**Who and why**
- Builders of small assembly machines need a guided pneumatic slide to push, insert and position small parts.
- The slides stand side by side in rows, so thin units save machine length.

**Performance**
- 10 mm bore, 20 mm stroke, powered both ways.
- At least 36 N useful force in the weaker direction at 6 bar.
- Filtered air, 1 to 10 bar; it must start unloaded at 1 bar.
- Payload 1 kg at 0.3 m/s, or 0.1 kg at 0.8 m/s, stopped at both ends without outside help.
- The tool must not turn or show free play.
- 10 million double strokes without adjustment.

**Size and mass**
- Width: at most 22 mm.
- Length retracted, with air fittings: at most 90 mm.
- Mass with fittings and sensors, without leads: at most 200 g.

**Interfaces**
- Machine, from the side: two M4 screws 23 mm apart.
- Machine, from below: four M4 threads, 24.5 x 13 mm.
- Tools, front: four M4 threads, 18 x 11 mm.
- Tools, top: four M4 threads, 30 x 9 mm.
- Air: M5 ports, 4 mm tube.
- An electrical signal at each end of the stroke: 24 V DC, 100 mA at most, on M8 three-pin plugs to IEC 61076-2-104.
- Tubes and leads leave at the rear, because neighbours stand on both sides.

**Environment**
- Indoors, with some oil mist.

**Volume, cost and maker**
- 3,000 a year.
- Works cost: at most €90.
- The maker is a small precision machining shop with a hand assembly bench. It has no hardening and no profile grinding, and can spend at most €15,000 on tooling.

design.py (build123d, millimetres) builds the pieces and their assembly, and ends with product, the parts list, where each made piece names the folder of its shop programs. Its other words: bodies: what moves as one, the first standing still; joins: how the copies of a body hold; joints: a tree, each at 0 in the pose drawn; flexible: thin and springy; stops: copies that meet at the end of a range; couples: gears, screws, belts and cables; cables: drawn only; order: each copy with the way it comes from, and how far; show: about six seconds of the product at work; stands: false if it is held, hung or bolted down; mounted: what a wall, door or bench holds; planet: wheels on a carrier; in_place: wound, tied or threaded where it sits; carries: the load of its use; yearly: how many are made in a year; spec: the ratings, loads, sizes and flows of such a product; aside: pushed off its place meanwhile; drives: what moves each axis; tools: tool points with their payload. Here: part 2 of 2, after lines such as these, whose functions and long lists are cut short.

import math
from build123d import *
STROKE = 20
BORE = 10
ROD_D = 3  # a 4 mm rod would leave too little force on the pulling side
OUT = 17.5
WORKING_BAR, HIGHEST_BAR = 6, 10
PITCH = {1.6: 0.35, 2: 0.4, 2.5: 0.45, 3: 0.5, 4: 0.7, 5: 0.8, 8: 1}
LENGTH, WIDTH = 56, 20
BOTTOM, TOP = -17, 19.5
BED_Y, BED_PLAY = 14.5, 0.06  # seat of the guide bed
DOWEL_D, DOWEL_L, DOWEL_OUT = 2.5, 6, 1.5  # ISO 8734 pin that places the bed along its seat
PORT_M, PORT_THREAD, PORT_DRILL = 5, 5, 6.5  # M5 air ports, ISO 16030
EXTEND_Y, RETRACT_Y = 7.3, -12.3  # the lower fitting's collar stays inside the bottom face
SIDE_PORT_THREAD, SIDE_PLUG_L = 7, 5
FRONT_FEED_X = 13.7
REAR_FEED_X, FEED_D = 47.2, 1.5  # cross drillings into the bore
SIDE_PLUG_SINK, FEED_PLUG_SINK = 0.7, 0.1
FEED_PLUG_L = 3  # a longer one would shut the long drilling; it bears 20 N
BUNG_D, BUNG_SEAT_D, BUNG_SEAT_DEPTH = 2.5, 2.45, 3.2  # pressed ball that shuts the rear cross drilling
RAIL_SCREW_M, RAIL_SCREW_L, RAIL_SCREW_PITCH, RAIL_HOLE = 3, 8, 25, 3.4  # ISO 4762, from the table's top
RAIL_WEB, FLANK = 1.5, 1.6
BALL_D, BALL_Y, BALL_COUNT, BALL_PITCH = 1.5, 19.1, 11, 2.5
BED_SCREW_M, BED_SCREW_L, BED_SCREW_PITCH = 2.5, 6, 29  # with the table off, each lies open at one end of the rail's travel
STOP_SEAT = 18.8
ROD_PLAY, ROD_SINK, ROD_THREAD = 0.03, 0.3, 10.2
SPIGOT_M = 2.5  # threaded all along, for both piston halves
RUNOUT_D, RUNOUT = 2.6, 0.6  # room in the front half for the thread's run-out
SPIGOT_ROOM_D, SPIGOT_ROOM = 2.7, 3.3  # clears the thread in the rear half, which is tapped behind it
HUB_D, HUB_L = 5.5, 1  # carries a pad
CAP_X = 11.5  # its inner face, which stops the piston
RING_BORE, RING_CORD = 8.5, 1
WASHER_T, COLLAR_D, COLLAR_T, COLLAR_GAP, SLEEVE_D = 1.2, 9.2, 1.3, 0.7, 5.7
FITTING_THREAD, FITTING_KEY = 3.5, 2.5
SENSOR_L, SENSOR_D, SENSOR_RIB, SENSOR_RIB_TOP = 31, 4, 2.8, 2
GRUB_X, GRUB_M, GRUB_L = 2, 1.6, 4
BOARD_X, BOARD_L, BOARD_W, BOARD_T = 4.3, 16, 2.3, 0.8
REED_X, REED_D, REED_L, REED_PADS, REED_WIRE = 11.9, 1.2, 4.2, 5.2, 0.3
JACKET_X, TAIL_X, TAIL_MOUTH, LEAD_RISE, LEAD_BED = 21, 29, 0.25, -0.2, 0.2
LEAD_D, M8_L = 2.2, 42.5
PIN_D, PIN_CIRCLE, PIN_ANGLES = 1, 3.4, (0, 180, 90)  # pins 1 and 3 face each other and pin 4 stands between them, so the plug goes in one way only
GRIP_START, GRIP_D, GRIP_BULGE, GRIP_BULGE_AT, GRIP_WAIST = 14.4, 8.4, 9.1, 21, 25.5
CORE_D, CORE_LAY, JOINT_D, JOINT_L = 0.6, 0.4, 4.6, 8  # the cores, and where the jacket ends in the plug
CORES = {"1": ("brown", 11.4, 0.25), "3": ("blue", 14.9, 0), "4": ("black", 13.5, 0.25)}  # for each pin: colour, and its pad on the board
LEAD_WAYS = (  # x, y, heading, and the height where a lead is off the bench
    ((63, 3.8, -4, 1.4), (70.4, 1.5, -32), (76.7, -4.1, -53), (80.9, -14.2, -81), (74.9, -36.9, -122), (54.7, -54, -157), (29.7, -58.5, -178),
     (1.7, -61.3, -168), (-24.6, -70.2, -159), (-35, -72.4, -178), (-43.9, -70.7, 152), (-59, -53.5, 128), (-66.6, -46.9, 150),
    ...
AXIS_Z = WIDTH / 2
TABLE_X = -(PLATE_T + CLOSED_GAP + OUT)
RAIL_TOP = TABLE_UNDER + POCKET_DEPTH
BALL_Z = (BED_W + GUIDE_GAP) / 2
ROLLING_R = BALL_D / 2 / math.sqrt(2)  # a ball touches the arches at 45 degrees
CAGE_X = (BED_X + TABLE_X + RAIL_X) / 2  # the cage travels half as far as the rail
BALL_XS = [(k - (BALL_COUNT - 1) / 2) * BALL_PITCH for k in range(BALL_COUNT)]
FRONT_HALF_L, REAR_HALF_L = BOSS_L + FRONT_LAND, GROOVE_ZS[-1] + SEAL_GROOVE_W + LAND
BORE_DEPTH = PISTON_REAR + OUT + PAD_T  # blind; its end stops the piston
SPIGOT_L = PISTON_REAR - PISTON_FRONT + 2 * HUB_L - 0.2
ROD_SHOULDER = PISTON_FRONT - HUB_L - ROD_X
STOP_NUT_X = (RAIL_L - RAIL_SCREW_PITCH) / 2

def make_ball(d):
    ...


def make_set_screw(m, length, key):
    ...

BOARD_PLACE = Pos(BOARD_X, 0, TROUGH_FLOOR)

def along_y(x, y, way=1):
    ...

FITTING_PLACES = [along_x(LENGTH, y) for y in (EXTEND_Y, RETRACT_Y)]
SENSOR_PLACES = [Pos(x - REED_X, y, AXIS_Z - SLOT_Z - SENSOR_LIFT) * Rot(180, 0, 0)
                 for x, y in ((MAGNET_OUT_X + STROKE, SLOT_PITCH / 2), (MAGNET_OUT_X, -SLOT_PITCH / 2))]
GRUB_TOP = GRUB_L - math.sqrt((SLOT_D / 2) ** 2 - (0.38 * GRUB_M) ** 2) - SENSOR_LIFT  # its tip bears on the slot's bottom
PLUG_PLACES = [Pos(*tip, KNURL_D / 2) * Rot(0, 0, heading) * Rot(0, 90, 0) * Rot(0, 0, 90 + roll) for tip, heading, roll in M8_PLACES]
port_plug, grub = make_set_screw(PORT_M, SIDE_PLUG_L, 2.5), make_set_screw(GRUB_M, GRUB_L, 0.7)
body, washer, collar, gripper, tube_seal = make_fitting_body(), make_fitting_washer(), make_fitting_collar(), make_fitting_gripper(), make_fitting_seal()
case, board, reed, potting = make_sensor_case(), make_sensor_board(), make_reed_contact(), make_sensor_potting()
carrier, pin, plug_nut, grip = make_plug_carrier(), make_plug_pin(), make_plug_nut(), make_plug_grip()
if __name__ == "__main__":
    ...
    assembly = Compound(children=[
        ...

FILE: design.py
        along_y(FRONT_FEED_X, BOTTOM + FEED_PLUG_SINK, -1) * make_set_screw(PORT_M, FEED_PLUG_L, 2.5),  # Feed plug-1
        along_y(REAR_FEED_X, BED_Y - BUNG_SEAT_DEPTH + BUNG_D / 2) * make_ball(BUNG_D),  # Drilling plug-1
        *[place * body for place in FITTING_PLACES],  # Fitting body
        *[place * washer for place in FITTING_PLACES],  # Fitting washer
        *[place * collar for place in FITTING_PLACES],  # Fitting collar
        *[place * gripper for place in FITTING_PLACES],  # Fitting gripper
        *[place * tube_seal for place in FITTING_PLACES],  # Fitting seal
        *[place * case for place in SENSOR_PLACES],  # Sensor case
        *[place * BOARD_PLACE * board for place in SENSOR_PLACES],  # Sensor board
        *[place * BOARD_PLACE * Pos(REED_X - BOARD_X, 0, BOARD_T) * reed for place in SENSOR_PLACES],  # Reed contact
        *[place * potting for place in SENSOR_PLACES],  # Sensor potting
        *[place * Pos(GRUB_X, 0, GRUB_TOP) * grub for place in SENSOR_PLACES],  # Sensor screw
        *[place * carrier for place in PLUG_PLACES],  # Plug carrier
        *[place * Rot(0, 0, a) * Pos(PIN_CIRCLE / 2, 0) * pin for place in PLUG_PLACES for a in PIN_ANGLES],  # Plug pin
        *[place * plug_nut for place in PLUG_PLACES],  # Plug nut
        *[place * grip for place in PLUG_PLACES],  # Plug grip
    ])


def copies(name, count):
    return [f"{name}-{k + 1}" for k in range(count)]


def made(folder, material, finish, **more):
    return {"folder": folder, "material": material, "finish": finish, **more}


def thread(male, m, start, end):
    return {"male": male, "d": m, "pitch": PITCH[m], "from": list(start), "to": list(end)}


def cable(d, colour, way):
    return {"d": d, "finish": f"{colour} plastic", "through": [["housing", list(point), list(heading)] for point, heading in way]}


def lead(k):
    """The jacket, from the sensor over the bench into the plug, and its three cores, from the board's pads to the pins."""
    sensor, plug = SENSOR_PLACES[k], PLUG_PLACES[k]
    rear, into_plug = Vector(1, 0, 0), -Plane(plug).z_dir
    way = [((sensor * Pos(x, 0, LEAD_RISE)).position, rear) for x in (JACKET_X, TAIL_X, SENSOR_L)]
    way += [(Vector(x, y, max([LEAD_D / 2, *z])), rear.rotate(Axis.Z, a)) for x, y, a, *z in LEAD_WAYS[k]]
    way += [((plug * Pos(0, 0, z)).position, into_plug) for z in (M8_L, GRIP_START + JOINT_L)]
    cables = [cable(LEAD_D, "#8a8f92", way)]
    for (colour, x, y), angle, lay in zip(CORES.values(), PIN_ANGLES, (60, 180, 300)):
        pad = (sensor * BOARD_PLACE * Pos(x, y, BOARD_T + CORE_D / 2)).position
        pin = (plug * Rot(0, 0, angle) * Pos(PIN_CIRCLE / 2, 0, GRIP_START)).position
        in_jacket = [(point + Vector(0, 0, CORE_LAY).rotate(Axis((0, 0, 0), heading), lay), heading) for point, heading in way]
        cables.append(cable(CORE_D, colour, [(pad, rear), *in_jacket, (pin, into_plug)]))
    return cables


def rail_moved(x):
    """The guide's rail slid along, so that a bed screw lies open; the cage goes half as far."""
    return {**{name: [x, 0, 0] for name in RAIL}, **{name: [x / 2, 0, 0] for name in ("Ball cage-1", *BALLS)}}


GUIDE = "precision linear ball slide 14 x 8 x 40, stroke 24, caged balls in gothic arches, preloaded, 3.3 kN static, 14 N m pitching"
FITTING = "push-in pneumatic fitting M5, 4 mm tube, straight, round body with hexagon socket, 10 bar"
PLUG = "moulded circular cable plug M8 A, 3 pins, straight, 60 V, 3 A"
FITTING_PARTS = ("Fitting body", "Fitting washer", "Fitting collar", "Fitting gripper", "Fitting seal")
BALLS = copies("Guide ball", 2 * BALL_COUNT)
RAIL = ["Guide rail-1", *copies("End stop", 2), *copies("Stop screw", 2)]
PISTON = ["Piston rod-1", "Front piston half-1", "Rear piston half-1", "Ring magnet-1", "Wear band-1", *copies("Piston seal", 2), *copies("Cushion pad", 2)]
MOVING = ["Table-1", *RAIL, *copies("Rail screw", 2), *PISTON, *copies("Rod nut", 2)]
PUSH_AREA, PULL_AREA = math.pi * BORE**2 / 4, math.pi * (BORE**2 - ROD_D**2) / 4
FRONT, REAR, ABOVE, BELOW, NEAR, FAR = [-1, 0, 0], [1, 0, 0], [0, 1, 0], [0, -1, 0], [0, 0, 1], [0, 0, -1]

product = {
    "name": "Pneumatic mini slide, 10 mm bore, 20 mm stroke",
    "yearly": 3000,
    "pieces": {
        "Housing": made("housing", "aluminium 6063-T6", "anodised aluminium"),
        "Table": made("table", "aluminium 6063-T6", "anodised aluminium"),
        "Piston rod": made("piston_rod", "stainless steel 303", "polished stainless steel",
                           threads=[thread(True, ROD_D, (0, 0, 0), (0, 0, ROD_THREAD)),
                                    thread(True, SPIGOT_M, (0, 0, ROD_SHOULDER + SPIGOT_L), (0, 0, ROD_SHOULDER + RUNOUT))]),
        "Front piston half": made("front_piston_half", "aluminium 6061-T6", "aluminium", threads=[thread(False, SPIGOT_M, (0, 0, 0), (0, 0, FRONT_HALF_L + HUB_L - RUNOUT))]),
        "Rear piston half": made("rear_piston_half", "aluminium 6061-T6", "aluminium", threads=[thread(False, SPIGOT_M, (0, 0, SPIGOT_ROOM), (0, 0, REAR_HALF_L + HUB_L))]),
        "Wear band": made("wear_band", "acetal (POM)", "white plastic"),
        "Cushion pad": made("cushion_pad", "rubber NBR", "black rubber"),
        "Front cap": made("front_cap", "aluminium 6061-T6", "anodised aluminium"),
        "Sensor case": made("sensor_case", "PA6", "dark grey plastic"),
        "Sensor board": made("sensor_board", "FR4", "green"),
        "Guide rail": {"bought": GUIDE, "material": "hardened bearing steel, 60 HRC", "finish": "ground steel", "grams": 8.6},
        "Guide bed": {"bought": GUIDE, "material": "hardened bearing steel, 60 HRC", "finish": "ground steel", "grams": 8.6},
        "Ball cage": {"bought": GUIDE, "material": "stainless steel", "finish": "stainless steel", "grams": 0.4},
        "Guide ball": {"bought": GUIDE, "material": "hardened bearing steel, 60 HRC", "finish": "chrome", "grams": 0.014},
        "End stop": {"bought": GUIDE, "material": "stainless steel", "finish": "stainless steel", "grams": 1.2,
                     "threads": [thread(False, RAIL_SCREW_M, (STOP_NUT_X, RAIL_TOP - RAIL_WEB - BALL_Y, 0), (STOP_NUT_X, STOP_SEAT - BALL_Y, 0))]},
        "Stop screw": {"bought": GUIDE, "material": "steel", "finish": "zinc steel", "grams": 0.5},
        "Bed dowel": {"bought": f"hardened dowel pin {DOWEL_D} m6 x {DOWEL_L}, steel, ISO 8734", "material": "hardened steel, 60 HRC", "finish": "ground steel", "grams": 0.23},
        "Drilling plug": {"bought": f"BALL {BUNG_D}"},
        "Rail screw": {"bought": f"ISO4762 M{RAIL_SCREW_M}x{RAIL_SCREW_L}", "finish": "zinc steel"},
        "Bed screw": {"bought": f"ISO10642 M{BED_SCREW_M}x{BED_SCREW_L}"},
        "Rod nut": {"bought": f"ISO4032 M{ROD_D}", "finish": "zinc steel"},
        "Port plug": {"bought": f"ISO4026 M{PORT_M}x{SIDE_PLUG_L}", "finish": "zinc steel"},
        "Feed plug": {"bought": f"ISO4026 M{PORT_M}x{FEED_PLUG_L}", "finish": "zinc steel"},
        "Sensor screw": {"bought": f"ISO4026 M{GRUB_M}x{GRUB_L}", "finish": "stainless steel"},
        "Cap O-ring": {"bought": f"ORING {RING_BORE}x{RING_CORD}", "material": "rubber NBR"},
        "Circlip": {"bought": "bore circlip DIN 472 11 x 1, groove 11.4 x 1.1", "material": "spring steel", "finish": "blackened spring steel", "grams": 0.35, "flexible": True},
        "Ring magnet": {"bought": "ring magnet 8 x 3 x 3, magnetised along, neodymium", "material": "neodymium magnet", "finish": "nickel", "grams": 0.97},
        "Rod bush": {"bought": "sintered bronze bush 3 x 6 x 4", "material": "sintered bronze SINT-A50, oil-soaked", "finish": "bronze, brass-coloured", "grams": 0.56},
        "Piston seal": {"bought": "pneumatic piston seal 10 x 6 x 2.2, u-cup, 12 bar", "material": "rubber NBR", "finish": "black rubber", "grams": 0.08},
        "Rod seal": {"bought": "pneumatic rod seal with wiper 3 x 6 x 2.5, u-cup, 12 bar", "material": "rubber NBR", "finish": "black rubber", "grams": 0.04},
        "Reed contact": {"bought": "reed switch, glass capsule 4 x 1.2, normally open, pull-in 7 mT, 30 V, 100 mA", "material": "glass", "finish": "clear", "grams": 0.015},
        "Sensor potting": {"bought": "clear polyurethane potting resin", "material": "polyurethane resin", "finish": "clear", "grams": 0.06},
        "Fitting body": {"bought": FITTING, "material": "brass", "finish": "nickel", "grams": 2.4, "threads": [thread(True, PORT_M, (0, 0, 0), (0, 0, -FITTING_THREAD))]},
        "Fitting washer": {"bought": FITTING, "material": "rubber NBR", "finish": "black rubber", "grams": 0.1},
        "Fitting collar": {"bought": FITTING, "material": "acetal (POM)", "finish": "#1478c8 plastic", "grams": 0.17},
        "Fitting gripper": {"bought": FITTING, "material": "stainless spring steel 301", "finish": "stainless steel", "grams": 0.07},
        "Fitting seal": {"bought": FITTING, "material": "rubber NBR", "finish": "black rubber", "grams": 0.03},
        "Plug carrier": {"bought": PLUG, "material": "PA6", "finish": "black plastic", "grams": 0.35},
        "Plug pin": {"bought": PLUG, "material": "brass", "finish": "gold", "grams": 0.09},
        "Plug nut": {"bought": PLUG, "material": "brass", "finish": "nickel", "grams": 2.6},
        "Plug grip": {"bought": PLUG, "material": "PVC", "finish": "#15171c plastic", "grams": 1.6},
    },
    "bodies": {"housing": ["Housing-1"], "table": MOVING, "cage": ["Ball cage-1", *BALLS[1:]], "ball": BALLS[:1]},
    "joins": [
        ["Drilling plug-1", "Housing-1", "press"],  # 0.05 tight in a reamed seat; it seals metal to metal
        ["Bed dowel-1", "Housing-1", "press"],  # 0.02 tight
        ["Rod bush-1", "Front cap-1", "press"],
        ["Circlip-1", "Housing-1", "snap"],
        # Anaerobic compound locks these threads, and seals those of the piston and the plugs
        ["Front piston half-1", "Piston rod-1", "glue"],
        ["Rear piston half-1", "Piston rod-1", "glue"],
        *[[name, "Piston rod-1", "glue"] for name in copies("Rod nut", 2)],  # medium strength, which a spanner undoes; tightened to 0.5 N m
        *[[name, "Housing-1", "glue"] for name in (*copies("Port plug", 2), "Feed plug-1", *copies("Bed screw", 2))],
        *[[f"Rail screw-{k}", f"End stop-{k}", "glue"] for k in (1, 2)],
        ["Cushion pad-1", "Front piston half-1", "glue"],
        ["Cushion pad-2", "Rear piston half-1", "glue"],
        *[[f"Sensor {part}-{k}", f"Sensor case-{k}", "glue"] for k in (1, 2) for part in ("board", "potting")],
        *[[f"Reed contact-{k}", f"Sensor board-{k}", "solder"] for k in (1, 2)],
    ],
    "joints": [
        {"name": "slide", "type": "slide", "on": "housing", "moves": "table", "at": [0, 0, AXIS_Z], "axis": FRONT, "range": [-OUT, STROKE - OUT]},
        {"name": "cage", "type": "slide", "on": "housing", "moves": "cage", "at": [CAGE_X, BALL_Y, AXIS_Z], "axis": FRONT, "range": [-OUT / 2, (STROKE - OUT) / 2]},
        {"name": "ball", "type": "hinge", "on": "cage", "moves": "ball", "at": [CAGE_X + BALL_XS[0], BALL_Y, AXIS_Z + BALL_Z], "axis": BELOW},
    ],
    "stops": [
        {"joint": "slide", "at": STROKE - OUT, "between": ["Cushion pad-1", "Front cap-1"]},
        {"joint": "slide", "at": -OUT, "between": ["Cushion pad-2", "Housing-1"]},
    ],
    "couples": [{"follows": follower, "drive": "slide", "ratio": ratio, "between": ["Guide ball-1", "Guide rail-1"], "friction": True, "planet": True}
                for follower, ratio in (("cage", 0.5), ("ball", math.degrees(0.5 / ROLLING_R)))],
    # Rated: the smaller, pulling side at 6 bar. Peak: the same side at 10 bar. Pushing gives 47 and 79 N.
    "drives": [{"joint": "slide", "by": ["Housing-1", "Rear piston half-1"], "rated": round(PULL_AREA * WORKING_BAR / 10), "peak": round(PULL_AREA * HIGHEST_BAR / 10), "speed": 800, "brake": False}],
    "tools": [{"on": "Table-1", "at": [TABLE_X, 0, AXIS_Z], "payload_kg": 1}],  # the cushions' 0.05 J allow 1 kg at 0.3 m/s, and 0.1 kg at full speed
    # Supply: air at 1 to 10 bar from the machine's 5/2 valve. The upper fitting extends the table, the lower one retracts it.
    # Sensors' supply: 24 V DC from the machine's controller, 100 mA at most for each sensor, on plug pins 1 (brown, +) and 3 (blue, 0 V).
    # Sensor 1 (retracted) and sensor 2 (extended): the reed contact switches +24 V to pin 4 (black) and lights the LED;
    # leads 1 and 2 take them to two controller inputs. The magnet gives 18 mT at the contact, and 3 mT in its side lobes.
    "cables": [*lead(0), *lead(1)],
    "order": [
        {"put": ["Housing-1"]},
        {"put": ["Drilling plug-1"], "from": ABOVE, "travel": 12},
        {"put": ["Port plug-1", "Port plug-2"], "from": NEAR, "travel": 8},
        {"put": ["Feed plug-1"], "from": BELOW, "travel": 8},
        {"put": ["Bed dowel-1"], "from": ABOVE, "travel": 12},
        {"group": "cap", "steps": [
            {"put": ["Front cap-1"]},
            {"put": ["Rod seal-1"], "from": REAR, "travel": 10},
            {"put": ["Rod bush-1"], "from": REAR, "travel": 6},
            {"put": ["Cap O-ring-1"], "from": REAR, "travel": 8}]},
        {"group": "front half", "steps": [
            {"put": ["Front piston half-1"]},
            {"put": ["Cushion pad-1"], "from": FRONT, "travel": 6}]},
        {"group": "rear half", "steps": [
            {"put": ["Rear piston half-1"]},
            {"put": ["Piston seal-1"], "from": FRONT, "travel": 6},  # each is stretched over its own land, on a cone
            {"put": ["Piston seal-2"], "from": REAR, "travel": 6},
            {"put": ["Cushion pad-2"], "from": REAR, "travel": 6}]},
        {"group": "piston", "steps": [
            {"put": ["Piston rod-1"]},
            {"put": ["@cap"], "from": REAR, "travel": 32},
            {"put": ["@front half"], "from": REAR, "travel": 20},
            {"put": ["Ring magnet-1"], "from": REAR, "travel": 16},
            {"put": ["Wear band-1"], "from": REAR, "travel": 16},
            {"put": ["@rear half"], "from": REAR, "travel": 12}]},
        {"put": ["@piston"], "from": FRONT, "travel": 35},
        {"put": ["Circlip-1"], "from": FRONT, "travel": 35},
        {"put": ["Rod nut-1"], "from": FRONT, "travel": 14},
        {"put": ["Guide bed-1", "Ball cage-1", *BALLS, *RAIL], "from": ABOVE, "travel": 12},
        *[{"put": [f"Bed screw-{k + 1}"], "from": ABOVE, "travel": 16, "aside": rail_moved(x)} for k, x in enumerate((OUT, OUT - STROKE))],
        {"put": ["Table-1"], "from": FRONT, "travel": 50},
        {"put": copies("Rail screw", 2), "from": ABOVE, "travel": 14},
        {"put": ["Rod nut-2"], "from": FRONT, "travel": 8},  # tightened with the slide retracted, where the bush centres the rod
        *[{"put": [f"{part}-{k}" for part in FITTING_PARTS], "from": REAR, "travel": 10} for k in (1, 2)],
        *[step for k in (1, 2) for step in (
            {"group": f"board {k}", "steps": [
                {"put": [f"Sensor board-{k}"]},
                {"put": [f"Reed contact-{k}"], "from": FAR, "travel": 5}]},
            {"group": f"sensor {k}", "steps": [
                {"put": [f"Sensor case-{k}"]},
                {"put": [f"@board {k}"], "from": FAR, "travel": 6},
                {"put": [f"Sensor potting-{k}"], "in_place": "poured"}]},
            {"put": [f"@sensor {k}"], "from": REAR, "travel": 50},
            {"put": [f"Sensor screw-{k}"], "from": FAR, "travel": 8},
            # The plug comes moulded on its lead, which is passed through the case's tail and soldered to the board before potting
            {"put": [f"Plug carrier-{k}", f"Plug nut-{k}", f"Plug grip-{k}", *copies("Plug pin", 6)[3 * k - 3:3 * k]], "from": NEAR, "travel": 15})],
    ],
    "show": [
        {"move": {"slide": -OUT}, "seconds": 1},
        {"move": {"slide": STROKE - OUT}, "seconds": 1},
        {"move": {"slide": -OUT}, "seconds": 1},
        {"move": {"slide": STROKE - OUT}, "seconds": 0.6},
        {"move": {"slide": -OUT}, "seconds": 0.6},
        {"move": {"slide": STROKE - OUT}, "seconds": 1},
        {"move": {"slide": 0}, "seconds": 0.8},
    ],
    "carries": [{"on": ["Table-1"], "newtons": 10}],
    "stands": False,
    "mounted": ["Housing-1"],
    "spec": {
        "grams": 175,  # all estimates: 157 for the bare slide, 3 for each fitting and 6 for each sensor
        "volts": 24,
        "mates": [["Housing-1", "M5"], ["Housing-1", "M4"], ["Table-1", "M4"]],
        "work": [{"drive": "slide", "by": "fluid", "out": "slide", "travel": STROKE, "newtons": round(0.9 * PULL_AREA * WORKING_BAR / 10), "rated": round(PULL_AREA * WORKING_BAR / 10)}],
        "loads": [{"in": "Housing-1", "bar": HIGHEST_BAR}, {"joint": "slide", "newtons": round(PUSH_AREA * HIGHEST_BAR / 10)}],
        "flows": [
            {"of": "air", "bar": WORKING_BAR, "in": [LENGTH + WASHER_T + 3, EXTEND_Y, AXIS_Z], "out": [BORE_DEPTH - 3, 0, AXIS_Z], "bore": 1.2},
            {"of": "air", "bar": WORKING_BAR, "in": [LENGTH + WASHER_T + 3, RETRACT_Y, AXIS_Z], "out": [CAP_X + 1.2, -3.5, AXIS_Z], "bore": 1.2},
        ],
    },
}
